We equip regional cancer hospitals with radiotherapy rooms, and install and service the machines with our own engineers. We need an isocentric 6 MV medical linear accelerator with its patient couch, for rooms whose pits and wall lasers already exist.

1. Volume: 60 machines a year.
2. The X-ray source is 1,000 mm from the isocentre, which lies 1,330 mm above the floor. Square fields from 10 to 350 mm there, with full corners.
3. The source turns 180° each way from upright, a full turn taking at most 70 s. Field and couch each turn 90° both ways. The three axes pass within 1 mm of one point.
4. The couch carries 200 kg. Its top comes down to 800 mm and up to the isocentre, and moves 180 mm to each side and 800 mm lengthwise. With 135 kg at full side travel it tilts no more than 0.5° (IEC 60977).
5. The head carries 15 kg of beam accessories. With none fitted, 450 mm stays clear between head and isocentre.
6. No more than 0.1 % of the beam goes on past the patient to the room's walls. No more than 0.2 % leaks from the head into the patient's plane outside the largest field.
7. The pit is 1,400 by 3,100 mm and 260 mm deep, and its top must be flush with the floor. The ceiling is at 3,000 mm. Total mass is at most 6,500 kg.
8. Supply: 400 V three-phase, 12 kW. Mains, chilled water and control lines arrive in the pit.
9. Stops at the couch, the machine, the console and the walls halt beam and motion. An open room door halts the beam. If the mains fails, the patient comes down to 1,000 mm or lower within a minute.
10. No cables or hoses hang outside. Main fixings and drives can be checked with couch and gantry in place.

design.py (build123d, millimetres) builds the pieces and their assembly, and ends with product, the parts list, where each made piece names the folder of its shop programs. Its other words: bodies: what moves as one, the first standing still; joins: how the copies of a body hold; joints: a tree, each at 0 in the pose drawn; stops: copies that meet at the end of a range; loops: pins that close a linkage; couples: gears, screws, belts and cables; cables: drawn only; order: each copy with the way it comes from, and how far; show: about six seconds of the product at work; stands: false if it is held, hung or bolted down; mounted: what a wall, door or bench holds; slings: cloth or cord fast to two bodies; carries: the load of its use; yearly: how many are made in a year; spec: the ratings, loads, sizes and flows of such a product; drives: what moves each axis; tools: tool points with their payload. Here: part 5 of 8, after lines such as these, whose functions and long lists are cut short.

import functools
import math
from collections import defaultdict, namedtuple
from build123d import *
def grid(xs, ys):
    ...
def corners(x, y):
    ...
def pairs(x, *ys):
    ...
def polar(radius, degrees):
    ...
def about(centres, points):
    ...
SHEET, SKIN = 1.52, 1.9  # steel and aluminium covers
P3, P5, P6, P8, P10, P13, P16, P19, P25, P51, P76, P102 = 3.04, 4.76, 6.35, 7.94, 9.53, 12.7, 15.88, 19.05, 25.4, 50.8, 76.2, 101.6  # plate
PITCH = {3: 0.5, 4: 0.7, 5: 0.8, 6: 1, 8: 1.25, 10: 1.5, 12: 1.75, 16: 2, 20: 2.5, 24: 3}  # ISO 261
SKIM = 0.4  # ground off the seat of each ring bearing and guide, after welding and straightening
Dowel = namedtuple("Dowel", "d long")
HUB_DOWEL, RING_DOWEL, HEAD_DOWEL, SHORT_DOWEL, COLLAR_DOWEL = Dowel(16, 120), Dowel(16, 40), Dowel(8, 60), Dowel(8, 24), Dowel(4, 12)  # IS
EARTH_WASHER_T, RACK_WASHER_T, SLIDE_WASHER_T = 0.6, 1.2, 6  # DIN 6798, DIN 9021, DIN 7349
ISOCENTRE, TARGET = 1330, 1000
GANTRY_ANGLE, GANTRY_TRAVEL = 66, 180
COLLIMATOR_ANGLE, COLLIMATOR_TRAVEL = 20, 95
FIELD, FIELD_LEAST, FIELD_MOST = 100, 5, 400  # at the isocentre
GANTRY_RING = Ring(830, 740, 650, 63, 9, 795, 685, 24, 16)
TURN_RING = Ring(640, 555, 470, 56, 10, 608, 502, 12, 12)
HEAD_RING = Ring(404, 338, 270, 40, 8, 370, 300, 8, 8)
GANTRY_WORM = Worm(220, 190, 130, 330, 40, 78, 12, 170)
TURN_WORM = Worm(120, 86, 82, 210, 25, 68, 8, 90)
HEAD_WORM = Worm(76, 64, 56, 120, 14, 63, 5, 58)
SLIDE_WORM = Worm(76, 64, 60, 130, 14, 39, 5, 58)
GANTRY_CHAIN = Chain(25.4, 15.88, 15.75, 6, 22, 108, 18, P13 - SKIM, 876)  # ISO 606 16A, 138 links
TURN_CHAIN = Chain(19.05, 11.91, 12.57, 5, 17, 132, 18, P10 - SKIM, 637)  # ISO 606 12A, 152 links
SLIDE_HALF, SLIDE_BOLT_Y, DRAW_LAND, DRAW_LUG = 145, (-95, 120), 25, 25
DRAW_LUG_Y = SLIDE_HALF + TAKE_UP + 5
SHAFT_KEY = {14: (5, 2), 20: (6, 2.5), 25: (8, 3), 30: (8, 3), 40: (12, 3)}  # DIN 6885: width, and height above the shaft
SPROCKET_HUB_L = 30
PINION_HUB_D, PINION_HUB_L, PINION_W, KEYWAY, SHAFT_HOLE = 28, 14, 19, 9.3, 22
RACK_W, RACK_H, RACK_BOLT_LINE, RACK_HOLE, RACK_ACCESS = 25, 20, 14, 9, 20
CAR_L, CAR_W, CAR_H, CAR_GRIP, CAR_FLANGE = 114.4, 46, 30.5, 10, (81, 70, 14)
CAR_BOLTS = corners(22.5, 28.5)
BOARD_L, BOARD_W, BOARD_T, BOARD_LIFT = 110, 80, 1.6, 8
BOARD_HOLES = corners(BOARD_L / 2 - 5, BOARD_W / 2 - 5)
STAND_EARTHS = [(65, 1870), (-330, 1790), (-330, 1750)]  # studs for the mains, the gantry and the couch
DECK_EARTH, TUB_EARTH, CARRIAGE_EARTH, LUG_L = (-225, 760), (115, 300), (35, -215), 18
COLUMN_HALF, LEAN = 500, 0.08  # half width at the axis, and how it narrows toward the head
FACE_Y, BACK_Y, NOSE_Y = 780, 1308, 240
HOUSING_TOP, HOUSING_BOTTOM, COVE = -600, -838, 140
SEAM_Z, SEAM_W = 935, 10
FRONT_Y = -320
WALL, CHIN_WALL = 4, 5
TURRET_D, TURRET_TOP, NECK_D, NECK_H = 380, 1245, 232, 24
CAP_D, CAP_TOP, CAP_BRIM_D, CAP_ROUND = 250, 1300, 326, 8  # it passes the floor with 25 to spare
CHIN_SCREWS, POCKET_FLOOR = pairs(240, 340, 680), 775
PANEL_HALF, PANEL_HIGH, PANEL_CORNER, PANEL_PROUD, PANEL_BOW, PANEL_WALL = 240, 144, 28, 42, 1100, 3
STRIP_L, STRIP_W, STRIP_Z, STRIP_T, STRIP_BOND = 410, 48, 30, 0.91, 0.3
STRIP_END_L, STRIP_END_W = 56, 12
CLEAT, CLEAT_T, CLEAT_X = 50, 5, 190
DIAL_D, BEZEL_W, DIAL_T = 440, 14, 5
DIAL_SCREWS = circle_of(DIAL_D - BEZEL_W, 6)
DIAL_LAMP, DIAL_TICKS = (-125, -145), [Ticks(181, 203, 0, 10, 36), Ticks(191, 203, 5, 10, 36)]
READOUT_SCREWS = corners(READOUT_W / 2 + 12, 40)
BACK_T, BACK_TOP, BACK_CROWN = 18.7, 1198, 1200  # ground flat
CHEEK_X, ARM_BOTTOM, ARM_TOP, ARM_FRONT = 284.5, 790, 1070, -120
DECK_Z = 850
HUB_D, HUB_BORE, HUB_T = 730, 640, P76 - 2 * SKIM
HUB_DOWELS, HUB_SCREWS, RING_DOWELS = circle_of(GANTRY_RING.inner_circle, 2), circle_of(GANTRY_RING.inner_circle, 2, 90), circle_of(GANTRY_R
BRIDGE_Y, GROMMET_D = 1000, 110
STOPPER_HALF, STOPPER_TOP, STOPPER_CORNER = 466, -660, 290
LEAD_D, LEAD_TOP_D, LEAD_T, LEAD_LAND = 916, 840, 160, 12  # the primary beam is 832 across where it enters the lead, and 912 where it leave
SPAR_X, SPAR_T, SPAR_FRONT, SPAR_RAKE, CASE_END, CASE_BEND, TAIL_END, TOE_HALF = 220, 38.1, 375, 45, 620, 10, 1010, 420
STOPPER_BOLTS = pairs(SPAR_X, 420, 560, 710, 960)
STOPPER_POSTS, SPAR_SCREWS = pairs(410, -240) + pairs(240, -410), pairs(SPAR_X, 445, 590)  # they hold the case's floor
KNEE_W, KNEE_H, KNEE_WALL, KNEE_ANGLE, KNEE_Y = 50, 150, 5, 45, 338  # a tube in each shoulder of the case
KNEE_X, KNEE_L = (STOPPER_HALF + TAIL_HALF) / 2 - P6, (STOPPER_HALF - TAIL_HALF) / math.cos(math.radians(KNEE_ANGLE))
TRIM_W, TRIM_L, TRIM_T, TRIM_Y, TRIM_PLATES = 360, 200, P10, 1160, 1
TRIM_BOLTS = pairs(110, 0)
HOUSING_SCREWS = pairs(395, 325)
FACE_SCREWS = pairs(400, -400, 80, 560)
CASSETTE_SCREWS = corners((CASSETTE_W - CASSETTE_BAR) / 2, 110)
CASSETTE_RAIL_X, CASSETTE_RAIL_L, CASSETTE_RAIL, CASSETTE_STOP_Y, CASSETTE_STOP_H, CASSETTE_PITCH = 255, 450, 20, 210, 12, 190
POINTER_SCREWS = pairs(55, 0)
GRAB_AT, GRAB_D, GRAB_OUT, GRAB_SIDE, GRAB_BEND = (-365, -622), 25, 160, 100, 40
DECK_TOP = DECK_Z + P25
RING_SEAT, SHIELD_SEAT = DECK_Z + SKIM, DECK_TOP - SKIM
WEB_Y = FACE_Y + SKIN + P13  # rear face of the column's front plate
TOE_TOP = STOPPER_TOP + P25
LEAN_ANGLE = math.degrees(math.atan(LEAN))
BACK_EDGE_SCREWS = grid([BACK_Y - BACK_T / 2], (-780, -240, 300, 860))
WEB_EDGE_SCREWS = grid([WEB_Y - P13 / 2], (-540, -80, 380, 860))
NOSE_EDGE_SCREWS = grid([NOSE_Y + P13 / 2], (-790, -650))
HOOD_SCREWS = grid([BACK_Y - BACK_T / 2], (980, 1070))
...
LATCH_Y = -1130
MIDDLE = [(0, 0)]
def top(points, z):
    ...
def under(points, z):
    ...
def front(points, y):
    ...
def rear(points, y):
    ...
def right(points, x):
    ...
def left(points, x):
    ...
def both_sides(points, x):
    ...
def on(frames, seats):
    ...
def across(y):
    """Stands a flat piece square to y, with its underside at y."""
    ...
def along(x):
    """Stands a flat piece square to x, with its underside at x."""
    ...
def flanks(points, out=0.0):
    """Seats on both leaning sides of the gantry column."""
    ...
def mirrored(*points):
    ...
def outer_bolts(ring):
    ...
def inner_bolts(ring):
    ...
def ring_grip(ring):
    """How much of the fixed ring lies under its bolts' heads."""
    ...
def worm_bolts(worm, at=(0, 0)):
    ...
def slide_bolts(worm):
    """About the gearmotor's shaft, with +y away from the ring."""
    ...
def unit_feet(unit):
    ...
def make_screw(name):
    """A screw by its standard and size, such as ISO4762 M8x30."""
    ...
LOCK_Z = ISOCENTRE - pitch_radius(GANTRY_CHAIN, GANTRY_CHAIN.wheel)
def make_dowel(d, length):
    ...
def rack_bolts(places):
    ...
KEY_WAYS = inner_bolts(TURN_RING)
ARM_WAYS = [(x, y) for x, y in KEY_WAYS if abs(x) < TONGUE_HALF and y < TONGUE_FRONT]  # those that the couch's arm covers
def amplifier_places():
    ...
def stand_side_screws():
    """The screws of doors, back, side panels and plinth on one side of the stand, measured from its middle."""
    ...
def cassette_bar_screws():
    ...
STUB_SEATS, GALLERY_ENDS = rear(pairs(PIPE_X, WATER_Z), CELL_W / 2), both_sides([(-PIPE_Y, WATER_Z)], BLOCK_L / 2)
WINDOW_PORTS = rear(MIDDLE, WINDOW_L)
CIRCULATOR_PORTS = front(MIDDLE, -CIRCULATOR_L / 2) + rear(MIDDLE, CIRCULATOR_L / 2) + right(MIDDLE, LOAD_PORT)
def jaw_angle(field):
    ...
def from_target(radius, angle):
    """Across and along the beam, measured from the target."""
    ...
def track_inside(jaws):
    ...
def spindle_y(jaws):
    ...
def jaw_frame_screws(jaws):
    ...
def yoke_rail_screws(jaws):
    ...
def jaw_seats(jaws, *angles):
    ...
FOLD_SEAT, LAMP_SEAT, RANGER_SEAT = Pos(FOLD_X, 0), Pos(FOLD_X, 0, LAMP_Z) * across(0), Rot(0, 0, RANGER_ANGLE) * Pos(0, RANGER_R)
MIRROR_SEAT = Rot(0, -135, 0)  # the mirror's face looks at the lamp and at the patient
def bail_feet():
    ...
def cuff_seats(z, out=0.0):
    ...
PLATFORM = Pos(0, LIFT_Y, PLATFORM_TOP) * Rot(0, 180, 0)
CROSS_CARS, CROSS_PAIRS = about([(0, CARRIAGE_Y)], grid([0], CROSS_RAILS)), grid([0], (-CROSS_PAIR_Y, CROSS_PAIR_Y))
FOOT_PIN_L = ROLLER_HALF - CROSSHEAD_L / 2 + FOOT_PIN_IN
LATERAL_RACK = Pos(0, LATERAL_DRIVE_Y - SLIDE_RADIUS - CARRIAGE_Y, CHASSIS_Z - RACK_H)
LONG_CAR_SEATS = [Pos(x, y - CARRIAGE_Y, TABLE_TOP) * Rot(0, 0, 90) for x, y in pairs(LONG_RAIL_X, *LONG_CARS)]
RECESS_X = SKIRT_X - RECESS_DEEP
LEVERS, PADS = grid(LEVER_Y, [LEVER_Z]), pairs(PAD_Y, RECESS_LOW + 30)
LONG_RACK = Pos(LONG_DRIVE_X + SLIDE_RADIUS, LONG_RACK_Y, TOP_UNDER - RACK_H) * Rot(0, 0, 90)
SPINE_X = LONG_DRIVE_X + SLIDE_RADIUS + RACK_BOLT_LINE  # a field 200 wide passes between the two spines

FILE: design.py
# ================================================================ where each copy stands, and the body that carries it
# Heights are measured from the room's floor, with which the pit cover and the disc lie flush; ROOM stands the whole on the floor of its pit.
ROOM = Pos(0, 0, PIT_DEPTH)
COPIES, SCREWS, DOWELS = defaultdict(list), {}, {}
HERE, HALF_TURN = [Location()], [Location(), Rot(0, 0, 180)]


def place(body, name, frames, seats=HERE):
    COPIES[name] += [(body, at) for at in on(frames, seats)]


def fasten(body, name, size, frames, seats):
    SCREWS[name] = size
    place(body, name, frames, seats)


def pin(body, name, dowel, sunk, frames, seats):
    DOWELS[name] = dowel
    place(body, name, on(frames, seats), top(MIDDLE, -sunk))


def placed(name, piece=None):
    if piece is None:
        piece = make_dowel(*DOWELS[name]) if name in DOWELS else make_screw(SCREWS[name])
    return [ROOM * at * piece for _, at in COPIES[name]]


def place_boards(body, name, frame, centres, z):
    place(body, name, frame, top(centres, z + BOARD_LIFT))
    place(body, "Board spacer", frame, top(about(centres, BOARD_HOLES), z))
    fasten(body, "Board screw", "ISO4762 M3x16", frame, top(about(centres, BOARD_HOLES), z + BOARD_LIFT + BOARD_T))


def place_earth(body, seat):
    place(body, "Earth lug", seat)
    fasten(body, "Earth screw", "ISO4762 M6x8", seat, top(MIDDLE, 1))


def place_earthing_screws(body, name, frames, seats):
    """Their toothed washers bond a metal cover, which is bare under them, to the earthed frame."""
    place(body, "Earth washer", frames, seats)
    fasten(body, name, "ISO7380 M5x12", on(frames, seats), top(MIDDLE, EARTH_WASHER_T))


def place_rack(body, name, frame, bolts, wall, screw):
    place(body, name, frame)
    place(body, "Rack washer", frame, top(rack_bolts(bolts), RACK_H + wall))
    fasten(body, f"{name} screw", screw, frame, top(rack_bolts(bolts), RACK_H + wall + RACK_WASHER_T))


def place_chain_drive(axis, seat, ring, chain, worm, toward, motor_bolt):
    """A ring bearing on its ground seat, and a gearmotor on a slide that turns the ring's sprocket by a chain."""
    body, rotor = axis.lower(), f"{axis.lower()} drive"
    motor = seat * Pos(*polar(chain.centres, toward), SKIM)
    slide, sprocket = motor * Rot(0, 0, toward - 90), motor * Rot(0, 0, toward) * Pos(0, 0, ring.high - SKIM)
    place("frame", f"{axis} fixed ring", seat)
    place("frame", f"{axis} slide", slide)
    place("frame", "Slide washer", slide, top(slide_bolts(worm), P19))
    fasten("frame", "Slide bolt", "ISO4762 M12x45", slide, top(slide_bolts(worm), P19 + SLIDE_WASHER_T))
    place("frame", "Draw lug", slide * Pos(0, DRAW_LUG_Y))
    fasten("frame", "Draw bolt", "ISO4017 M10x80", slide, rear([(0, P19 / 2)], DRAW_LUG_Y + DRAW_LUG))
    place("frame", f"{axis} gearmotor", motor)
    fasten("frame", f"{axis} motor bolt", motor_bolt, motor, top(worm_bolts(worm), P19))
    place(rotor, f"{axis} output shaft", motor * Rot(0, 0, toward))
    place(rotor, f"{axis} drive sprocket", sprocket)
    fasten(rotor, "Sprocket set screw", "ISO4026 M6x12", sprocket, right([(0, -SPROCKET_HUB_L / 2)], worm.shaft_d / 2 + SHAFT_KEY[worm.shaft_d][1] + 12))
    place("frame", f"{axis} chain", seat * Pos(0, 0, ring.high + chain.thick / 2) * Rot(0, 0, toward))


def place_pinion_drive(axis, body, seat, pinion_name, lift, clocking=0):
    rotor, shaft_seat = f"{axis.lower()} drive", seat * Rot(0, 0, clocking)
    place(body, f"{axis} gearmotor", seat)
    place(rotor, f"{axis} output shaft", shaft_seat)
    place(rotor, pinion_name, shaft_seat * Pos(0, 0, lift))
    fasten(rotor, "Pinion set screw", "ISO4026 M4x5", shaft_seat, right([(0, lift + PINION_HUB_L / 2)], PINION_HUB_D / 2))


# ---------------------------------------------------------------- floor frame and stand
place("frame", "Floor beam", top(pairs(BEAM_X, (STAND_BACK + BEAM_FRONT) / 2), -P10 - BEAM_H / 2))
place("frame", "Pit end", across(BEAM_FRONT))
place("frame", "Pit cover", Pos(0, 0, -P10))
place("frame", "Pit hatch", Pos(0, 0, -P10))
fasten("frame", "Pit cover screw", "ISO10642 M6x16", HERE, top(PIT_COVER_SCREWS, 0))
place("frame", "Floor tie", top(grid([0], (-TIE_Y, TIE_Y)), PIT_TOP - P19 - TIE / 2))
place("frame", "Pit plate", Pos(0, 0, PIT_TOP - P19))
place("frame", "Sole plate", Pos(0, 0, -P25))
place("frame", "Hatch bearer", top(grid([0], BEARER_Y), -P10 - BEARER_H / 2))
place("frame", "Levelling lug", top(LEVEL_SCREWS, LEVEL_LUG_Z - PIT_DEPTH))
fasten("frame", "Levelling screw", f"ISO4017 M20x{LEVEL_SCREW_L}", HERE, top(LEVEL_SCREWS, LEVEL_SCREW_L - PIT_DEPTH))
place("frame", "Rim post", top(RIM_POSTS, PIT_TOP))
place("frame", "Floor rim", Pos(0, 0, RIM_TOP - P6))
fasten("frame", "Rim screw", "ISO10642 M6x20", HERE, top(RIM_POSTS, RIM_TOP))

STAND = Pos(0, STAND_MID, 0)
STAND_FACES = on(on(STAND, HALF_TURN), [Pos(0, STAND_FRONT - STAND_MID, 0)])
place("frame", "Stand foot", HERE)
place("frame", "Stand bulkhead", across(BULKHEAD_Y + BULKHEAD_T))
place("frame", "Stand wall", STAND, [along(FRAME_X - P13), along(-FRAME_X)])
place("frame", "Stand shelf", Pos(0, 0, SHELF_Z))
place("frame", "Upper rib", Pos(0, BULKHEAD_Y + BULKHEAD_T, ISOCENTRE + RIB_Z - P13 / 2))
place("frame", "Lower rib", Pos(0, BULKHEAD_Y + BULKHEAD_T, ISOCENTRE - RIB_Z - P19 / 2))
place("frame", "Stand tie", Pos(0, STAND_BACK - 100, STAND_H - 45))
place("frame", "Door post", front(mirrored(*DOOR_POSTS), BULKHEAD_Y - SKIM))
fasten("frame", "Stand bolt", "ISO4017 M24x45", HERE, top(STAND_BOLTS, P19))
fasten("frame", "Stand jack", "ISO4026 M20x30", HERE, top(STAND_JACKS, 30))
GANTRY_SEAT, LOCK = front(grid([0], (ISOCENTRE, LOCK_Z)), BULKHEAD_Y)
place_chain_drive("Gantry", GANTRY_SEAT, GANTRY_RING, GANTRY_CHAIN, GANTRY_WORM, -90, "ISO4762 M12x45")
# The ring bolts go in from inside the stand, where they are checked and tightened with the gantry in place.
fasten("frame", "Gantry ring bolt", "ISO4762 M16x60", GANTRY_SEAT, under(outer_bolts(GANTRY_RING), -BULKHEAD_T))
pin("frame", "Ring dowel", RING_DOWEL, 22, GANTRY_SEAT, top(RING_DOWELS, 0))
# The lock screw is drawn backed off. It is run in whenever the gantry is out of balance: from before the stopper is hung until the head is whole.
place("frame", "Lock block", LOCK)
fasten("frame", "Lock bolt", "ISO4762 M16x80", LOCK, top(LOCK_BOLTS, LOCK_H))
place("frame", "Lock screw", LOCK, under(MIDDLE, LOCK_H - LOCK_SCREW_L))
place("frame", "Lock screw nut", LOCK, under(MIDDLE, -BULKHEAD_T))

for unit_name, unit in (("Pulse tank", TANK), ("Water cooler", COOLER), ("Modulator", MODULATOR), ("Mains unit", MAINS)):
    place("frame", unit_name, Pos(unit.at))
    fasten("frame", "Unit bolt", "ISO4762 M8x16", Pos(unit.at), top(unit_feet(unit), UNIT_FOOT))
place("frame", "Servo amplifier", top(amplifier_places(), SHELF_TOP))
fasten("frame", "Amplifier screw", "ISO4762 M5x12", top(amplifier_places(), SHELF_TOP), top(unit_feet(AMPLIFIER), UNIT_FOOT))
for unit_name, unit, places in (("Safety relay", RELAY, RELAYS), ("Lowering battery", BATTERY, [BATTERY.at[:2]])):
    place("frame", unit_name, top(places, SHELF_TOP))
    fasten("frame", "Control box screw", "ISO4762 M5x12", top(places, SHELF_TOP), top(unit_feet(unit), UNIT_FOOT))
place("frame", "Cover switch", STAND, left(grid(SWITCH_Y, [SWITCH_Z]), FRAME_X - P13) + right(grid(SWITCH_Y, [SWITCH_Z]), P13 - FRAME_X))
place_boards("frame", "Interlock board", HERE, [INTERLOCK_AT], SHELF_TOP)
place_earth("frame", top(STAND_EARTHS, SHELF_TOP))
place("frame", "Right door", STAND_FACES[0])
place("frame", "Left door", STAND_FACES[0])
place("frame", "Stand back", STAND_FACES[1])
place("frame", "Plinth", STAND_FACES)
place("frame", "Stand panel", STAND, [along(FRAME_X), along(-STAND_HALF)])
place("frame", "Stand roof", STAND * Pos(0, 0, STAND_H - SHEET))
place("frame", "Stop button", STAND, both_sides([STOP_BUTTON_AT], STAND_HALF))
place("frame", "Reset button", STAND, both_sides([RESET_AT], STAND_HALF))
place("frame", "Lowering button", STAND, both_sides([LOWERING_AT], STAND_HALF))
for piece_name, buttons, inside in (("Panel nut", [RESET_AT, LOWERING_AT], FRAME_X), ("Stop button nut", [STOP_BUTTON_AT], FRAME_X), ("Contact block", [STOP_BUTTON_AT], STAND_HALF - STOP_BARREL_L + CONTACT_IN)):
    place("frame", piece_name, STAND, left(buttons, inside) + right(buttons, -inside))
place_earthing_screws("frame", "Cover screw", STAND, both_sides(stand_side_screws(), STAND_HALF) + top(corners(FRAME_X - P13 / 2, ROOF_SCREW), STAND_H))
place("frame", "Cover screw", front(mirrored(*DOOR_POSTS), STAND_FRONT))

# ---------------------------------------------------------------- gantry
GANTRY = Pos(0, 0, ISOCENTRE) * Rot(0, GANTRY_ANGLE, 0)
STOPPER = GANTRY * Pos(0, 0, STOPPER_TOP)
place("gantry", "Gantry turning ring", GANTRY * across(BULKHEAD_Y))
place("gantry", "Gantry sprocket", GANTRY * across(BULKHEAD_Y - GANTRY_RING.high))
place("gantry", "Gantry hub", GANTRY * across(BACK_Y + HUB_T))
pin("gantry", "Hub dowel", HUB_DOWEL, 14, GANTRY, front(HUB_DOWELS, BULKHEAD_Y - GANTRY_RING.high))
fasten("gantry", "Hub screw", "ISO10642 M12x100", GANTRY, front(HUB_SCREWS, BACK_Y))
place("gantry", "Gantry back", GANTRY * across(BACK_Y))
fasten("gantry", "Gantry hub bolt", "ISO4762 M16x140", GANTRY, front(inner_bolts(GANTRY_RING), BACK_Y - BACK_T))
place("gantry", "Gantry cheek", GANTRY, [along(CHEEK_X), along(-CHEEK_X - P19)])
place("gantry", "Gantry web", GANTRY * across(WEB_Y))
place("gantry", "Head deck", GANTRY * Pos(0, 0, DECK_Z))
place("gantry", "Gantry toe", STOPPER)
place("gantry", "Housing nose", GANTRY * across(NOSE_Y + P13))
place("gantry", "Cable bridge", GANTRY * across(BRIDGE_Y))
place("gantry", "Grommet", GANTRY * across(BRIDGE_Y))
TROUGH, WRAP_DRUM = Pos(0, 0, ISOCENTRE) * across(WRAP_Y), GANTRY * across(WRAP_Y)
place("frame", "Wrap plate", TROUGH, top(MIDDLE, WRAP_W) + top(MIDDLE, -P3))
place("frame", "Wrap wall", TROUGH)
place("frame", "Wrap post", TROUGH, under(WRAP_POSTS, WRAP_W))
place("frame", "Wrap spacer", TROUGH, top(WRAP_BOLTS, WRAP_W + P3))
fasten("frame", "Wrap bolt", "ISO4762 M6x30", TROUGH, under(WRAP_BOLTS, WRAP_W))
fasten("frame", "Wrap plate screw", "ISO4762 M6x16", TROUGH, under(WRAP_POSTS, -P3))
place("gantry", "Wrap drum", WRAP_DRUM)
place("gantry", "Wrap foot", GANTRY * across(BRIDGE_Y + P6))
fasten("gantry", "Wrap foot screw", "ISO4762 M6x16", GANTRY, rear(WRAP_FOOT_BOLTS, BRIDGE_Y + P6))
for carrier, comb, sag in (("frame", on(TROUGH, right(WALL_COMB, -WRAP_HALF_W)), 0), ("gantry", on(WRAP_DRUM, left(MIDDLE, -WRAP_DRUM_D / 2)), COMB_NUT_SAG)):
    place(carrier, "Wrap clamp", comb)
    fasten(carrier, "Wrap clamp screw", "ISO4762 M5x30", comb, top(COMB_SCREWS, COMB_H - COMB_SUNK))
    place(carrier, "Wrap clamp nut", comb, under(COMB_SCREWS, -P3 - sag))
place("gantry", "Housing post", GANTRY, top(HOUSING_SCREWS, TOE_TOP))
place("gantry", "Chin post", GANTRY, under(CHIN_SCREWS, DECK_Z))
place("gantry", "Panel cleat", GANTRY, top(pairs(CLEAT_X, FRONT_Y + P10), DECK_TOP))
HOOD_SWITCH = GANTRY * flanks([HOOD_SWITCH_AT], 0.1 - P13)[0]
place("gantry", "Switch lug", HOOD_SWITCH)
place("gantry", "Cover switch", HOOD_SWITCH, under(MIDDLE, 0))
CASE = STOPPER * Pos(0, 0, -P10)
place("gantry", "Beam stopper", CASE)
place("gantry", "Stopper spar", CASE, [along(x - SPAR_T / 2) for x in (-SPAR_X, SPAR_X)])
place("gantry", "Stopper rim", CASE * Pos(0, 0, -LEAD_T / 2), [Rot(0, turn, 0) for turn in (0, 180)])
place("gantry", "Stopper lead", CASE * Pos(0, 0, -LEAD_T))
place("gantry", "Stopper floor", CASE * Pos(0, 0, -LEAD_T - P6))
place("gantry", "Stopper knee", CASE * Pos(0, 0, -KNEE_H / 2), [Rot(0, turn, 0) * Pos(KNEE_X, KNEE_Y) * Rot(0, 0, -KNEE_ANGLE) for turn in (0, 180)])
place("gantry", "Stopper post", CASE, under(STOPPER_POSTS, 0))
fasten("gantry", "Stopper screw", "ISO10642 M8x25", CASE, under(STOPPER_POSTS + SPAR_SCREWS, -LEAD_T - P6))
fasten("gantry", "Stopper bolt", "ISO4762 M20x70", GANTRY, top(STOPPER_BOLTS, TOE_TOP))
place("gantry", "Trim plate", GANTRY, [Pos(0, TRIM_Y, TOE_TOP + k * TRIM_T) for k in range(TRIM_PLATES)])
fasten("gantry", "Trim bolt", "ISO4762 M16x50", GANTRY * Pos(0, TRIM_Y), top(TRIM_BOLTS, TOE_TOP + TRIM_PLATES * TRIM_T))
place("gantry", "Cassette frame", STOPPER)
place("gantry", "Cassette rail", on(STOPPER, top(pairs(CASSETTE_RAIL_X, 0), 0)), [Rot(0, 0, 90)])
place("gantry", "Cassette stop", STOPPER, top(grid([0], (-CASSETTE_STOP_Y, CASSETTE_STOP_Y)), 0))
place("gantry", "Back pointer", STOPPER)
fasten("gantry", "Cassette screw", "ISO7380 M6x25", STOPPER, top(CASSETTE_SCREWS, P13) + top(cassette_bar_screws()[1] + POINTER_SCREWS, CASSETTE_STOP_H))
fasten("gantry", "Cassette rail screw", "ISO7380 M6x30", STOPPER, top(cassette_bar_screws()[0], CASSETTE_RAIL))
place("gantry", "Grab handle", GANTRY, front([GRAB_AT], NOSE_Y))

CONE, BLOCK = GANTRY * Pos(0, 0, SHIELD_TOP), GANTRY * Pos(0, 0, BLOCK_Z)
CELL_SEATS = [GANTRY * Pos(0, 0, CELL_Z + (2 * k + 1) * CELL_H) * Rot(0, 0, 180 * k) * Rot(turn, 0, 0) for k in range(CELLS // 2) for turn in (180, 0)]
GUN_CAN = GANTRY * Pos(0, 0, CELL_Z + CELLS * CELL_H + ANODE_T + GUN_RING_T)
FEED, WINDOW, CIRCULATOR, MAGNETRON = (GANTRY * Pos(0, y, FEED_Z) for y in (CELL_W / 2, WINDOW_Y, CIRCULATOR_Y, MAGNETRON_Y))
place("gantry", "Shield base", GANTRY * Pos(0, 0, SHIELD_SEAT))
pin("gantry", "Head dowel", HEAD_DOWEL, 16, GANTRY, top(HEAD_DOWELS, RING_SEAT))
fasten("gantry", "Shield bolt", "ISO4762 M16x50", GANTRY, under(SHIELD_BOLTS, RING_SEAT))
place("gantry", "Shield collar", CONE)
place("gantry", "Shield gate", GANTRY * Pos(0, 0, GATE_Z))
place("gantry", "Shield neck", GANTRY * Pos(0, 0, GATE_Z + SHIELD_GATE_T))
place("gantry", "Shield plug", GANTRY * Pos(0, 0, NECK_TOP + SHIELD_BOSS_T))
fasten("gantry", "Shield plug screw", "ISO10642 M6x45", GANTRY, top(SHIELD_PLUG_SCREWS, NECK_TOP + SHIELD_BOSS_T + SHIELD_PLUG_T))
fasten("gantry", "Tie rod", "ROD M12x260", GANTRY, top(TIE_RODS, NECK_TOP + 13))
place("gantry", "Tie nut", GANTRY, top(TIE_RODS, NECK_TOP))
place("gantry", "Primary cone", CONE)
pin("gantry", "Cone dowel", SHORT_DOWEL, SHORT_DOWEL.long / 2, CONE, top(CONE_DOWELS, 0))
fasten("gantry", "Cone bolt", "ISO4762 M8x25", CONE, top(CONE_BOLTS, CONE_FLANGE_T))
place("gantry", "Flattening filter", CONE * Pos(0, 0, -CONE_L - FILTER_T))
place("gantry", "Monitor chamber", CONE, [Pos(0, 0, -CONE_L - FILTER_T - k * CHAMBER_T) for k in (1, 2)])
fasten("gantry", "Chamber screw", "ISO4762 M4x30", CONE, under(CHAMBER_SCREWS, -CONE_L - FILTER_T - 2 * CHAMBER_T))
place("gantry", "Target block", BLOCK)
place("gantry", "Target button", GANTRY * Pos(0, 0, TARGET))
place("gantry", "Gallery plug", BLOCK, GALLERY_ENDS)
place("gantry", "Water stub", BLOCK, STUB_SEATS)
place("gantry", "Hose tail", BLOCK, rear(pairs(PIPE_X, WATER_Z), STUB_END))
fasten("gantry", "Tube bolt", "ISO4762 M6x50", BLOCK, top(BLOCK_BOLTS, BLOCK_H))
place("gantry", "Feed cell", CELL_SEATS[1])
place("gantry", "Tube cell", CELL_SEATS[:1] + CELL_SEATS[2:])
place("gantry", "Stack rod", GANTRY, top(STACK_RODS, CELL_Z - STACK_ROD_IN))
place("gantry", "Anode plate", GUN_CAN * Pos(0, 0, -ANODE_T - GUN_RING_T))
place("gantry", "Gun ring", GUN_CAN * Pos(0, 0, -GUN_RING_T))
place("gantry", "Electron gun", GUN_CAN * Pos(0, 0, -GUN_SEAT))
place("gantry", "Gun can", GUN_CAN)
place("gantry", "Gun potting", GUN_CAN)
fasten("gantry", "Can screw", "ISO4762 M3x6", GUN_CAN, top(CAN_SCREWS, CAN_FLANGE))
place("gantry", "Feed guide", FEED)
place("gantry", "Ion pump", FEED * Pos(0, PUMP_PORT, FEED_H / 2))
place("gantry", "Exhaust tube", FEED, under([(0, PUMP_PORT)], -FEED_H / 2))
place("gantry", "RF window", WINDOW)
place("gantry", "Feed collar", FEED * across(P6))
pin("gantry", "Collar dowel", COLLAR_DOWEL, COLLAR_DOWEL.long / 2, FEED, rear(pairs(COLLAR_DOWEL_X, 0), 0))
place("gantry", "Cooling pipe", GANTRY, top(pairs(PIPE_X, 0), CELL_Z))
place("gantry", "Flexible guide", WINDOW * Pos(0, WINDOW_L))
place("gantry", "Flange gasket", on(WINDOW, WINDOW_PORTS) + on(CIRCULATOR, CIRCULATOR_PORTS))
place("gantry", "Circulator", CIRCULATOR)
place("gantry", "Water load", CIRCULATOR * CIRCULATOR_PORTS[2])
place("gantry", "Magnetron", MAGNETRON)
fasten("gantry", "Flange screw", "ISO4762 M6x20", on(WINDOW, WINDOW_PORTS) + on(CIRCULATOR, CIRCULATOR_PORTS), top(FLANGE_BOLTS, P10))
place("gantry", "Microwave bench", GANTRY * Pos(0, BENCH_Y, DECK_TOP))
place("gantry", "Unit bolt", GANTRY * Pos(0, BENCH_Y), top(BENCH_BOLTS, DECK_TOP + P8))
fasten("gantry", "Microwave bolt", "ISO4762 M8x16", [CIRCULATOR, MAGNETRON], top(RF_FEET, 8 - RF_HEIGHT))
place("gantry", "Gas bottle", GANTRY * Pos(*BOTTLE_AT, DECK_TOP))
place("gantry", "Unit bolt", GANTRY * Pos(*BOTTLE_AT), top(BOTTLE_FEET, DECK_TOP + UNIT_FOOT))
place("gantry", "Tilt sensor", GANTRY * Pos(*TILT_SENSOR_AT, DECK_TOP))
place("gantry", "Control box screw", GANTRY * Pos(*TILT_SENSOR_AT), top(TILT_SENSOR_FEET, DECK_TOP + UNIT_FOOT))
place_boards("gantry", "Drive board", GANTRY, HEAD_BOARDS, DECK_TOP)
place_earth("gantry", GANTRY * Pos(*DECK_EARTH, DECK_TOP) * Rot(0, 0, 90))

BROW = GANTRY * across(FRONT_Y) * Pos(0, SEAM_Z)
place("gantry", "Hood", GANTRY * Pos(0, 0, SEAM_Z))
place("gantry", "Chin", GANTRY * Pos(0, 0, SEAM_Z) * Rot(0, 180, 0))
place("gantry", "Seam strip", GANTRY * Pos(0, 0, SEAM_Z), [Rot(0, turn, 0) * Pos(0, 0, -SEAM_W / 2) for turn in (0, 180)])
place("gantry", "Gun cap", GANTRY, under(MIDDLE, CAP_TOP - SKIN))
place("gantry", "Cap sleeve", GANTRY, top(TIE_RODS, TURRET_TOP - WALL))
place("gantry", "Panel carrier", BROW * Pos(0, 0, -P10))
place("gantry", "Front panel", BROW * Pos(0, 0, 0.1))
place("gantry", "Panel gasket", BROW)
STRIP = BROW * Pos(0, STRIP_Z, PANEL_PROUD - PANEL_BOW + STRIP_BOND)
place("gantry", "Name strip", STRIP)
place("gantry", "Strip end", STRIP, [Rot(0, s * math.degrees((STRIP_L + STRIP_END_W + 1) / 2 / PANEL_BOW), 0) * Pos(0, 0, PANEL_BOW) for s in (1, -1)])
fasten("gantry", "Carrier screw", "ISO4762 M6x16", GANTRY, rear(pairs(CLEAT_X, DECK_TOP + CLEAT * 0.6), FRONT_Y + P10 + CLEAT_T))
place("gantry", "Face cover", GANTRY)
place("gantry", "Flank cover", GANTRY, [Pos(s * COLUMN_HALF, 0, 0) * Rot(0, -s * LEAN_ANGLE, 0) * along(min(s, 0) * SKIN) for s in (1, -1)])
place("gantry", "Keel cover", GANTRY * Pos(0, 0, HOUSING_BOTTOM - SKIN))
place_earthing_screws("gantry", "Cover screw", GANTRY, flanks(BACK_EDGE_SCREWS + WEB_EDGE_SCREWS + NOSE_EDGE_SCREWS, SKIN) + front(FACE_SCREWS, FACE_Y)
                      + top(HOUSING_SCREWS, HOUSING_TOP) + under(KEEL_SCREWS_NOSE + KEEL_SCREWS_BACK, HOUSING_BOTTOM - SKIN))
place_earthing_screws("gantry", "Shell screw", GANTRY, top(TIE_RODS, TURRET_TOP + SKIN))
place("gantry", "Shell screw", GANTRY, flanks(HOOD_SCREWS, WALL + 0.15) + under(CHIN_SCREWS, POCKET_FLOOR))
place("gantry", "Dial", GANTRY * across(FACE_Y))
place("gantry", "Dial bezel", GANTRY * across(FACE_Y - DIAL_T))
fasten("gantry", "Dial screw", "ISO7380 M4x20", GANTRY, front(DIAL_SCREWS, FACE_Y - DIAL_T - P5))
place("gantry", "Pilot lamp", GANTRY, front([DIAL_LAMP], FACE_Y - DIAL_T))
place("gantry", "Panel nut", GANTRY, rear([DIAL_LAMP], FACE_Y))
place("gantry", "Readout", GANTRY, rear(MIDDLE, WEB_Y))
fasten("gantry", "Readout screw", "ISO4762 M4x12", GANTRY, rear(READOUT_SCREWS, WEB_Y + 3))

# ---------------------------------------------------------------- collimator
COLLIMATOR = GANTRY * Rot(0, 0, COLLIMATOR_ANGLE)
HEAD_DRIVE = GANTRY * Pos(0, HEAD_DRIVE_Y, SHIELD_SEAT) * Rot(0, 0, 90) * Rot(180, 0, 0)
CROWN, RANGER = COLLIMATOR * Pos(0, 0, CROWN_TOP), COLLIMATOR * Pos(0, 0, FACE_PLATE_TOP) * RANGER_SEAT
place("gantry", "Collimator fixed ring", GANTRY, under(MIDDLE, RING_SEAT))
fasten("gantry", "Collimator ring bolt", "ISO4762 M8x45", GANTRY, under(inner_bolts(HEAD_RING), RING_SEAT - ring_grip(HEAD_RING)))
place_pinion_drive("Collimator", "gantry", HEAD_DRIVE, "Collimator pinion", SHIELD_SEAT - RING_SEAT + 5, 180)
fasten("gantry", "Collimator motor bolt", "ISO4762 M5x35", HEAD_DRIVE, top(worm_bolts(HEAD_WORM), SHIELD_SEAT - RING_SEAT))
place("collimator", "Collimator geared ring", COLLIMATOR, under(MIDDLE, RING_SEAT))
place("collimator", "Crown plate", COLLIMATOR * Pos(0, 0, CROWN_Z))
pin("collimator", "Crown dowel", SHORT_DOWEL, SHORT_DOWEL.long / 2, CROWN, top(CROWN_DOWELS, 0))
fasten("collimator", "Crown bolt", "ISO4762 M8x35", COLLIMATOR, under(outer_bolts(HEAD_RING), CROWN_Z))
place("collimator", "Face plate", COLLIMATOR * Pos(0, 0, FACE_PLATE_Z))
place("collimator", "Pillar", COLLIMATOR, top(PILLARS, FACE_PLATE_TOP))
fasten("collimator", "Pillar screw", "ISO10642 M8x25", COLLIMATOR, top(PILLARS, CROWN_TOP) + under(PILLARS, FACE_PLATE_Z))
FIELD_MIRROR = COLLIMATOR * Pos(0, 0, MIRROR_Z) * Rot(0, 0, 180)
place("collimator", "Mirror holder", FIELD_MIRROR)
place("collimator", "Mirror film", FIELD_MIRROR * MIRROR_SEAT)
place("collimator", "Lamp mount", COLLIMATOR * LAMP_SEAT)
fasten("collimator", "Lamp mount screw", "ISO4762 M4x12", COLLIMATOR, under(LAMP_SCREWS, CROWN_Z - LAMP_FOOT))
place("collimator", "Field lamp", COLLIMATOR * LAMP_SEAT)
place("collimator", "Fold mirror", CROWN * FOLD_SEAT)
fasten("collimator", "Optics screw", "ISO4762 M4x12", CROWN, on(Rot(0, 0, 180), top(MIRROR_SCREWS, SHEET)) + on(FOLD_SEAT, top(FOLD_SCREWS, 3)))
place("collimator", "Crosshair film", COLLIMATOR * Pos(0, 0, FACE_PLATE_TOP))
place("collimator", "Rangefinder", RANGER)
fasten("collimator", "Rangefinder screw", "ISO4762 M4x8", RANGER, top(RANGER_SCREWS, 3))
place("collimator", "Collimator drum", COLLIMATOR * Pos(0, 0, FACE_PLATE_Z))
fasten("collimator", "Drum screw", "ISO7380 M4x8", COLLIMATOR, under(DRUM_SCREWS, FACE_PLATE_Z - SKIN))
place("collimator", "Tray rail", on(COLLIMATOR, HALF_TURN), [Pos(TRAY_W / 2, 0, FACE_PLATE_Z)])
fasten("collimator", "Tray rail screw", "ISO10642 M5x25", COLLIMATOR, under(mirrored(*TRAY_RAIL_SCREWS), FACE_PLATE_Z - TRAY_RAIL_H))
place("collimator", "Accessory tray", COLLIMATOR * Pos(0, 0, TRAY_TOP - P6))
TRAY_BAR = COLLIMATOR * Pos(0, TRAY_BAR_Y, TRAY_TOP - P6 - TRAY_BAR_H / 2)
place("collimator", "Tray bar", TRAY_BAR)
place("collimator", "Tray stud", TRAY_BAR, front(TRAY_STUDS, -TRAY_BAR_W / 2))
place("collimator", "Tray bail", on(COLLIMATOR, under(BAILS, TRAY_TOP - P6)), [Rot(0, 0, 90)])
fasten("collimator", "Tray screw", "ISO10642 M6x16", COLLIMATOR, top(bail_feet() + about([(0, TRAY_BAR_Y)], TRAY_BAR_SCREWS), TRAY_TOP))
place("collimator", "Index plunger", COLLIMATOR, under(TRAY_LATCHES, TRAY_TOP - P6))
place("collimator", "Tray stop", COLLIMATOR, under(TRAY_STOPS, FACE_PLATE_Z))
fasten("collimator", "Tray stop screw", "ISO7380 M5x20", COLLIMATOR, under(TRAY_STOPS, FACE_PLATE_Z - TRAY_STOP_L))
place("collimator", "Latch switch", COLLIMATOR, top(TRAY_LATCHES, FACE_PLATE_TOP))
fasten("collimator", "Latch switch screw", "ISO4762 M3x8", COLLIMATOR, top(about(TRAY_LATCHES, LATCH_SWITCH_SCREWS), FACE_PLATE_TOP + 3))
place("collimator", "Tray sensor", COLLIMATOR, top([TRAY_SENSOR_AT], FACE_PLATE_TOP))

# name, sizes, frame at the target with x along the travel, the plate that carries the pair, and which way it stands from that plate
JAW_PAIRS = [("Upper", UPPER, COLLIMATOR * Pos(0, 0, TARGET) * Rot(0, 0, 90), CROWN_Z - TARGET, P13, -1), ("Lower", LOWER, COLLIMATOR * Pos(0, 0, TARGET), FACE_PLATE_TOP - TARGET, P6, 1)]


def spindle_frame(jaws, frame, foot, way):
    return frame * Pos(0, spindle_y(jaws), foot + way * SPINDLE_HIGH) * Rot(0, 90 - 90 * way, 0)


def nut_x(jaws, field):
    return from_target(jaws.arc, jaw_angle(field) + PIN_ANGLE)[0]

def place_jaws(name, jaws, frame, foot, plate, way):
    pair, spindle, behind = name.lower(), spindle_frame(jaws, frame, foot, way), under if way > 0 else top
    slip = [(jaws.wide / 2, way * (SLIP_IN - JAW_T / 2) - JAW_T / 2)]
    place("collimator", f"{name} track", frame, [across(-track_inside(jaws)), across(track_inside(jaws) + P13)])
    place("collimator", "Spindle hanger", spindle, [along(HANGER_X), along(-HANGER_X - P10)])
    place("collimator", "Spindle bush", spindle, left(MIDDLE, HANGER_X) + right(MIDDLE, -HANGER_X))
    fasten("collimator", f"{name} frame screw", f"ISO10642 M5x{16 if way > 0 else 20}", frame, behind(jaw_frame_screws(jaws), foot - way * plate))
    place("collimator", "Yoke rail", spindle, top(MIDDLE, -SPINDLE_HIGH))
    fasten("collimator", f"{name} rail screw", f"ISO10642 M4x{12 if way > 0 else 20}", frame, behind(yoke_rail_screws(jaws), foot - way * plate))
    place("collimator", "Jaw gearmotor", spindle * along(HANGER_X + P10))
    fasten("collimator", "Jaw motor screw", "ISO4762 M3x40", spindle, right(JAW_MOTOR_BOLTS, HANGER_X + P10 + JAW_BOX_L))
    place(f"{pair} spindle", "Jaw output sleeve", spindle * along(HANGER_X + P10))
    place(f"{pair} spindle", "Jaw spindle", spindle * along(0))
    place(f"{pair} spindle", "Spindle shim", spindle, both_sides(MIDDLE, SPINDLE_SHOULDER))
    for letter, side in (("a", 1), ("b", -1)):
        at, x = frame * Rot(0, 0, 90 - 90 * side) * Rot(0, -jaw_angle(FIELD), 0) * Pos(0, 0, -jaws.near), side * way * nut_x(jaws, FIELD)
        place(f"{pair} jaw {letter}", f"{name} jaw", at)
        place(f"{pair} jaw {letter}", "Cam follower", at, jaw_seats(jaws, *ROLLER_ANGLES))
        for leaf, end in (("Slip shim", jaws.long / 2), ("Jaw slip", jaws.long / 2 + SLIP_SHIM_T)):
            place(f"{pair} jaw {letter}", leaf, at, rear(slip, end) + front(slip, -end))
        pin(f"{pair} jaw {letter}", "Drive pin", Dowel(PIN_D, PIN_L), PIN_IN, at, [jaw_seats(jaws, PIN_ANGLE)[side < 0]])
        place(f"{pair} nut {letter}", "Jaw yoke", spindle * Pos(x, 0, 0))
        place(f"{pair} nut {letter}", "Yoke car", spindle * Pos(x, 0, -SPINDLE_HIGH))
        fasten(f"{pair} nut {letter}", "Yoke screw", "ISO4762 M3x10", spindle * Pos(x, 0, 0), top(YOKE_BOLTS, YOKE_BASE + YOKE_FOOT_T))
        place(f"{pair} nut {letter}", "Spindle nut", spindle * along(x - YOKE_W / 2))


for jaw_pair in JAW_PAIRS:
    place_jaws(*jaw_pair)

# ---------------------------------------------------------------- turntable, couch base and lift
place_chain_drive("Turntable", Pos(0, 0, PIT_SEAT), TURN_RING, TURN_CHAIN, TURN_WORM, 90, "ISO4762 M8x35")
fasten("frame", "Turntable ring bolt", "ISO4762 M12x50", HERE, top(outer_bolts(TURN_RING), PIT_SEAT + ring_grip(TURN_RING)))
place("turntable", "Turntable turning ring", Pos(0, 0, PIT_SEAT))
place("turntable", "Turntable sprocket", Pos(0, 0, PIT_SEAT + TURN_RING.high))
place("turntable", "Turntable hub", Pos(0, 0, TURN_HUB_Z))
fasten("turntable", "Turntable hub bolt", "ISO10642 M12x100", HERE, top(inner_bolts(TURN_RING), DISC_TOP - P13))
place("turntable", "Floor disc", Pos(0, 0, DISC_TOP - P13))
fasten("turntable", "Disc screw", "ISO10642 M8x30", HERE, top(DISC_SCREWS, DISC_TOP))
place("turntable", "Disc plug", top(BOLT_WAYS, DISC_TOP))
place("turntable", "Key plug", top([p for p in KEY_WAYS if p not in ARM_WAYS], DISC_TOP) + top(ARM_WAYS, TONGUE_Z + P51))
place("turntable", "Tongue pad", Pos(0, 0, DISC_TOP))
place("turntable", "Base tongue", Pos(0, 0, TONGUE_Z))
fasten("turntable", "Tongue bolt", "ISO4762 M16x100", HERE, top(TONGUE_BOLTS, TONGUE_Z + P51))
place("turntable", "Duct lid", Pos(0, 0, TONGUE_Z + P51))
place("turntable", "Cover screw", top(LID_SCREWS, TONGUE_Z + P51 + SHEET))
place("turntable", "Base beam", top(pairs(BASE_X, LIFT_Y), BASE_TOP - BASE_TUBE / 2))
place("turntable", "Base tie", top(grid([0], (BASE_BACK + BASE_TUBE / 2 + 10, THRUST_Y)), BASE_TOP - BASE_TUBE / 2))
place("turntable", "Base plug", rear(pairs(BASE_X, BASE_TOP - BASE_TUBE / 2), BASE_FRONT) + front(pairs(BASE_X, BASE_TOP - BASE_TUBE / 2), BASE_BACK))
place("turntable", "Lift tub", Pos(0, LIFT_Y, BASE_TOP))
place_earth("turntable", Pos(0, LIFT_Y, BASE_TOP) * Pos(*TUB_EARTH, P6) * Rot(0, 0, 90))
place("platform", "Lift platform", PLATFORM)
place("turntable", "Lift guide", [along(GUIDE_X), along(-GUIDE_X - P13)], [Pos(PIVOT_Y, PIVOT_LOW)])
place("platform", "Lift guide", [along(GUIDE_X), along(-GUIDE_X - P13)], under([(PIVOT_Y, PIVOT_TOP)], P13))

THRUST = across(THRUST_Y) * Pos(0, PIVOT_LOW)
CROSSHEAD = across(PIVOT_Y - SPAN) * Pos(0, PIVOT_LOW)
place("turntable", "Thrust plate", THRUST)
place("turntable", "Thrust gusset", [along(GUSSET_X), along(-GUSSET_X - P10)], [Pos(THRUST_Y, BASE_TOP + P6)])
place("turntable", "Lift gearmotor", THRUST)
place("turntable", "Support housing", THRUST * Pos(0, 0, P19))
place("turntable", "Brake plate", THRUST * Pos(0, 0, BRAKE_Z - P13))
fasten("turntable", "Thrust bolt", "ISO4762 M10x85", THRUST, under(THRUST_BOLTS, -LIFT_FLANGE))
place("turntable", "Lift brake", THRUST * Pos(0, 0, BRAKE_Z))
fasten("turntable", "Brake screw", "ISO4762 M6x65", THRUST, top(BRAKE_SCREWS, BRAKE_Z + BRAKE_L))
place("lift screw", "Brake hub", THRUST * Pos(0, 0, BRAKE_Z))
place("lift screw", "Lift output sleeve", THRUST)
place("lift screw", "Ball screw", THRUST)
place("lift screw", "Support sleeve", THRUST * Pos(0, 0, P19))
place("lift screw", "Bearing nut", THRUST * Pos(0, 0, P19 - LOCK_NUT_T))
place("lift foot", "Crosshead", CROSSHEAD)
place("lift foot", "Ball nut", CROSSHEAD * Pos(0, 0, CROSSHEAD_W / 2))
fasten("lift foot", "Ball nut screw", "ISO4762 M8x25", CROSSHEAD, top(BALL_NUT_BOLTS, CROSSHEAD_W / 2 + 12))
place("lift foot", "Foot pin", on(CROSSHEAD, HALF_TURN), [Pos(ROLLER_HALF - FOOT_PIN_L / 2, 0, 0)])

BASE_EYE, PLATFORM_EYE, FOOT_EYE, SLIDER_EYE = grid((PIVOT_Y, PIVOT_Y - SPAN), (PIVOT_LOW, PIVOT_TOP))
CENTRE_EYE = (PIVOT_Y - SPAN / 2, PIVOT_LOW + RISE / 2)
INNER_ARMS, OUTER_ARMS = (Pos(0, *CENTRE_EYE) * Rot(angle, 0, 0) for angle in (ARM_ANGLE, -ARM_ANGLE))
for arms, tilt, inside, slope, eyes in (("Inner", INNER_ARMS, INNER_X, 1, [FOOT_EYE, CENTRE_EYE, PLATFORM_EYE]), ("Outer", OUTER_ARMS, OUTER_X, -1, [BASE_EYE, CENTRE_EYE, SLIDER_EYE])):
    place(f"{arms.lower()} arms", "Scissor arm", tilt, [along(inside), along(-inside - P19)])
    place(f"{arms.lower()} arms", f"{arms} tie", tilt * Pos(0, slope * ARM_TIE, 0))
    place(f"{arms.lower()} arms", "Arm bush", both_sides(eyes, inside + P19))
for carrier, eye, shaft_name, half_length in (("turntable", BASE_EYE, "Pivot shaft", SHAFT_HALF), ("platform", PLATFORM_EYE, "Pivot shaft", SHAFT_HALF), ("outer arms", SLIDER_EYE, "Roller shaft", ROLLER_HALF),
                                              ("inner arms", CENTRE_EYE, "Centre shaft", CENTRE_HALF), ("lift foot", FOOT_EYE, None, ROLLER_HALF)):
    if shaft_name:
        place(carrier, shaft_name, Pos(0, *eye))
    rolls = eye in (FOOT_EYE, SLIDER_EYE)
    place(carrier, "Shaft washer" if rolls else "Shaft cap", both_sides([eye], half_length))
    fasten(carrier, "Shaft screw", "ISO7380 M8x16", HERE, both_sides([eye], half_length + (2 if rolls else SKIN)))
    if rolls:
        place(carrier, "Track roller", both_sides([eye], WHEEL_X))
    if eye in (FOOT_EYE, PLATFORM_EYE):
        place(carrier, "Arm spacer", [Pos(s * ((INNER_X + OUTER_X) / 2 + P19 + BUSH_FLANGE), *eye) for s in (1, -1)])
place("outer arms", "Clip spacer", OUTER_ARMS, right(OUTER_CLIPS, OUTER_X - CLIP_SPACER_L))
for carrier, clips, screw_name, length in (("outer arms", on(OUTER_ARMS * along(0), under(OUTER_CLIPS, OUTER_X - CLIP_SPACER_L)), "Long clip screw", 40),
                                          ("inner arms", on(on(INNER_ARMS * along(0), under(INNER_CLIPS, INNER_X)), [Rot(0, 0, 180)]), "Clip screw", 12),
                                          ("platform", on(on(Pos(0, CARRIAGE_Y + CROSS_PAIR_Y), under(RIB_CLIPS, RIB_UNDER)), [Rot(0, 0, 90)]), "Clip screw", 12)):
    place(carrier, "Cable clip", clips)
    fasten(carrier, screw_name, f"ISO4762 M5x{length}", clips, top(MIDDLE, CLIP_T))

LIFT = Pos(0, LIFT_Y, 0)
for wall, turns, reach, widths in (("Side", (0, 180), TUB_X, HERE + under(MIDDLE, CUFF_LOW + CUFF_HIGH)), ("End", (90, 270), TUB_Y, HERE)):
    faces = [LIFT * Rot(0, 0, turn) for turn in turns]
    place("platform", f"Bellows {wall.lower()}", faces, on(Pos(reach, 0, 0), widths))
    place("turntable", f"{wall} clamp", faces, right([(0, CUFF_LOW)], reach + CLOTH))
    place("platform", f"{wall} clamp", faces, right([(0, CUFF_HIGH)], reach + CLOTH))
fasten("turntable", "Clamp screw", "ISO7380 M4x10", LIFT, cuff_seats(CUFF_LOW, CLOTH + P3))
place("platform", "Clamp screw", LIFT, cuff_seats(CUFF_HIGH, CLOTH + P3))

# ---------------------------------------------------------------- carriage
CARRIAGE = Pos(0, CARRIAGE_Y, 0)
EACH_WAY = on(CARRIAGE, HALF_TURN)
LATERAL_DRIVE, LONG_DRIVE = Pos(0, LATERAL_DRIVE_Y, PLATFORM_TOP - P6), Pos(LONG_DRIVE_X, LONG_DRIVE_Y, TABLE_Z) * Rot(0, 0, 90)
place("platform", "Lateral car", top(CROSS_CARS, CAR_SEAT))
fasten("platform", "Lateral car screw", "ISO4762 M6x30", top(CROSS_CARS, CAR_SEAT), top(CAR_BOLTS, CAR_GRIP))
place_pinion_drive("Lateral", "platform", LATERAL_DRIVE, "Slide pinion", P6 + 1, -90)
fasten("platform", "Lateral motor screw", "ISO10642 M5x16", LATERAL_DRIVE, top(worm_bolts(SLIDE_WORM), P6))
place("platform", "Platform rib", CARRIAGE, under(CROSS_PAIRS, PLATFORM_TOP - P6))
place("platform", "Pinion guard", Pos(0, LATERAL_DRIVE_Y, PLATFORM_TOP))
place("platform", "Platform grommet", Pos(LOOP_X, LOOP_LOW, PLATFORM_TOP - P6))
place("carriage", "Carriage grommet", Pos(LOOP_X, LOOP_HIGH, CHASSIS_Z))
place("carriage", "Channel grommet", EACH_WAY, right([(0, CHANNEL_Z)], CHANNEL_X))
for carrier, grip in (("platform", top([(GRIP_X, LOOP_LOW)], PLATFORM_TOP)), ("carriage", under([(GRIP_X, LOOP_HIGH)], CHASSIS_Z))):
    place(carrier, "Cable clamp", grip)
    fasten(carrier, "Cable clamp screw", "ISO4762 M4x30", grip, top(MIDDLE, GRIP_H))
place_earth("carriage", CARRIAGE * Pos(*CARRIAGE_EARTH, CHASSIS_Z + P10))
place("carriage", "Lateral rail", top(CROSS_CARS, CAR_SEAT))
fasten("carriage", "Rail screw", "ISO4762 M6x20", top(CROSS_CARS, CHASSIS_Z), top(grid(CROSS_RAIL_SCREWS, [0]), P10))
place_rack("carriage", "Lateral rack", CARRIAGE * LATERAL_RACK, CROSS_RACK_BOLTS, P10, "ISO4762 M5x20")
place("carriage", "Carriage floor", CARRIAGE * Pos(0, 0, CHASSIS_Z))
place("carriage", "Carriage channel", EACH_WAY, [Pos(CHANNEL_X, 0, CHANNEL_Z)])
place("carriage", "Carriage end", EACH_WAY, [across(-CHASSIS_HALF_L)])
place("carriage", "Carriage table", CARRIAGE * Pos(0, 0, TABLE_Z))
fasten("carriage", "Table screw", "ISO10642 M6x20", CARRIAGE, top(TABLE_BOLTS, TABLE_TOP))
place_boards("carriage", "Drive board", CARRIAGE, CARRIAGE_BOARDS, CHASSIS_Z + P10)
place("carriage", "Long car", CARRIAGE, LONG_CAR_SEATS)
fasten("carriage", "Long car screw", "ISO4762 M6x20", on(CARRIAGE, LONG_CAR_SEATS), top(CAR_BOLTS, CAR_GRIP))
place_pinion_drive("Longitudinal", "carriage", LONG_DRIVE, "Slide pinion", P13 + 2, -90)
fasten("carriage", "Long motor screw", "ISO10642 M5x20", LONG_DRIVE, top(worm_bolts(SLIDE_WORM), P13))
place("carriage", "Carriage side", EACH_WAY)
place("carriage", "Recess pan", EACH_WAY)
place("carriage", "Hatch lid", CARRIAGE * Pos(0, 0, TABLE_TOP))
place("carriage", "Cover screw", CARRIAGE, top(SIDE_COVER_SCREWS, TABLE_TOP + SHEET) + top(HATCH_SCREWS, TABLE_TOP + SKIN))
place("carriage", "End cap", EACH_WAY, [across(END_CAP_L - CARRIAGE_HALF_L)])
place("carriage", "End bead", EACH_WAY, front([(0, SKIRT_Z + BEAD_W / 2)], -CARRIAGE_HALF_L))
place("carriage", "Skirt edge", EACH_WAY)
place("carriage", "End edge", CARRIAGE, front([(0, END_EDGE_Z)], -CARRIAGE_HALF_L))
for piece_name, standing in (("Speed control", -SHEET), ("Control nut", 0), ("Knob", 1)):
    place("carriage", piece_name, EACH_WAY, right(grid(KNOB_Y, [KNOB_Z]), WAIST_X + standing))
place("carriage", "Knob plate", EACH_WAY, right(grid(KNOB_Y, [TAG_Z]), WAIST_X))
place("carriage", "Couch badge", EACH_WAY, right([(0, KNOB_Z)], WAIST_X))
place("carriage", "Recess tab", EACH_WAY, right([TAB_AT], RECESS_X))
place("carriage", "Lever switch", EACH_WAY, right(LEVERS, RECESS_X))
place("carriage", "Stop pad", EACH_WAY, right(PADS, RECESS_X))
place("carriage", "Pilot lamp", EACH_WAY, right([(PILOT_Y, KNOB_Z)], WAIST_X))
place("carriage", "Panel nut", EACH_WAY, left(LEVERS, RECESS_X - SHEET) + left([(PILOT_Y, KNOB_Z)], WAIST_X - SHEET))
place("carriage", "Pad nut", EACH_WAY, left(PADS, RECESS_X - SHEET))

# ---------------------------------------------------------------- couch top
TOP = Pos(0, 0, TOP_Z)
SIDE_TUBES, TOP_ENDS = pairs(TOP_HALF - TUBE_W / 2, -TUBE_H / 2), rear([(0, TOP_Z - TUBE_H / 2)], TOP_HEAD) + front([(0, TOP_Z - TUBE_H / 2)], TOP_FOOT)
place("top", "Top side", top(pairs(TOP_HALF - TUBE_W / 2, 0), TOP_Z))
place("top", "Top end", top(grid([0], (TOP_WAIST + TUBE_W / 2, TOP_HEAD - TUBE_W / 2)), TOP_Z))
place("top", "Top tie", TOP * Pos(0, TOP_WINDOW))
place("top", "Rack spine", TOP, top(pairs(SPINE_X, 0), 0))
place("top", "Foot spine", TOP)
place("top", "Foot bar", TOP * Pos(0, TOP_FOOT + FOOT_BAR_W / 2) * Rot(0, 0, 180))
place("top", "Rail ledge", on(Pos(0, LONG_RAIL_Y, TOP_UNDER), HALF_TURN[::-1]), [Pos(TOP_INSIDE - LEDGE_W / 2, 0)])
place("top", "Side plug", TOP, rear(SIDE_TUBES, TOP_HEAD) + front(SIDE_TUBES, TOP_WAIST))
place("top", "Foot plug", TOP, both_sides([(TOP_FOOT + FOOT_BAR_W / 2, -TUBE_H / 2)], TOP_HALF - 4))
place("top", "Long rail", top(pairs(LONG_RAIL_X, LONG_RAIL_Y), TABLE_TOP), [Rot(0, 0, 90)])
place("top", "Rail screw", Pos(0, LONG_RAIL_Y), top(pairs(LONG_RAIL_X, *LONG_RAIL_SCREWS), TOP_UNDER + LEDGE_T))
place_rack("top", "Long rack", LONG_RACK, LONG_RACK_BOLTS, SPINE_WALL, "ISO4762 M5x16")
for piece_name in ("Foot panel", "Body panel", "Window panel"):
    place("top", piece_name, TOP)
fasten("top", "Top panel screw", "ISO10642 M5x16", TOP, top(FOOT_PANEL_SCREWS + BODY_PANEL_SCREWS, TOP_PANEL_T) + top(WINDOW_PANEL_SCREWS, P10))
place("top", "Window film", TOP * Pos(0, 0, P10))
place("top", "Couch mat", TOP * Pos(0, 0, TOP_PANEL_T))
place("top", "End rail", TOP_ENDS, top(MIDDLE, END_RAIL_OFF))
place("top", "End rail spacer", TOP_ENDS, top(pairs(END_RAIL_SCREW, 0), 0))
fasten("top", "End rail screw", "ISO10642 M5x30", TOP_ENDS, top(pairs(END_RAIL_SCREW, 0), END_RAIL_OFF + END_RAIL_T))
place("top", "Strap stud", TOP, both_sides([(LATCH_Y, -TUBE_H / 2)], TOP_HALF))


# ================================================================ the list of pieces
S235, S355, DC01, C45, SHAFTING, STAINLESS = "mild steel S235", "structural steel S355", "steel DC01", "steel C45", "alloy steel 42CrMo4", "stainless steel 304"
AL_SHEET, AL_PLATE = "aluminium 5052-H32", "aluminium 6061-T6"
IVORY, BEIGE, FRAME_GREY, FLOOR_GREY, CHARCOAL, BLACK, DISC_GREEN = "#d6d5b4 paint", "#c3c595 paint", "#6f777c paint", "#7b8171 paint", "#2b3033 paint", "#1d2124 paint", "#9fae58 paint"


def made(material, finish, *names, **more):
    return {name: {"folder": name.lower().replace(" ", "_"), "material": material, "finish": finish, **more} for name in names}


def bought(what, finish, material="steel", threads=None, **grams):
    """One bought unit; its parts are named with their mass, and threads belong to the first."""
    parts = {name.replace("_", " "): {"bought": what, "finish": finish, "material": material, "grams": mass} for name, mass in grams.items()}
    if threads:
        next(iter(parts.values()))["threads"] = threads
    return parts


def threads(seats, d, deep, male=False, pitch=None):
    return [{"male": male, "d": d, "pitch": pitch or PITCH[d], "from": spot(seat), "to": spot(seat, z=-deep)} for seat in seats]


def spot(frame, x=0, y=0, z=0):
    return [round(v, 4) for v in (frame * Pos(x, y, z)).position]


def way(frame, x=0, y=0, z=0):
    return [round(v, 8) + 0.0 for v in (frame * Pos(x, y, z)).position - frame.position]


def worm_threads(worm):
    return threads(top(worm_bolts(worm), 0), worm.bolt, 2.5 * worm.bolt)


def ring_threads(ring, bolts):
    return threads(top(bolts(ring), ring.high), ring.bolt, ring.high - ring.step)


def sprocket_threads(worm):
    return threads(right([(0, -SPROCKET_HUB_L / 2)], worm.shaft_d / 2 + 18), 6, 14.5)


def jaw_threads(jaws):
    return threads(on(jaw_seats(jaws, *ROLLER_ANGLES), top(MIDDLE, -STUD_PLAIN)), STUD_D, STUD_L + 3 - STUD_PLAIN)


BARREL = threads(HERE, 12, 20, True, 1)
PIECES = {
    **made(S235, FLOOR_GREY, "Floor beam", "Floor tie", "Sole plate", "Pit plate", "Pit end", "Rim post", "Hatch bearer", "Levelling lug"),
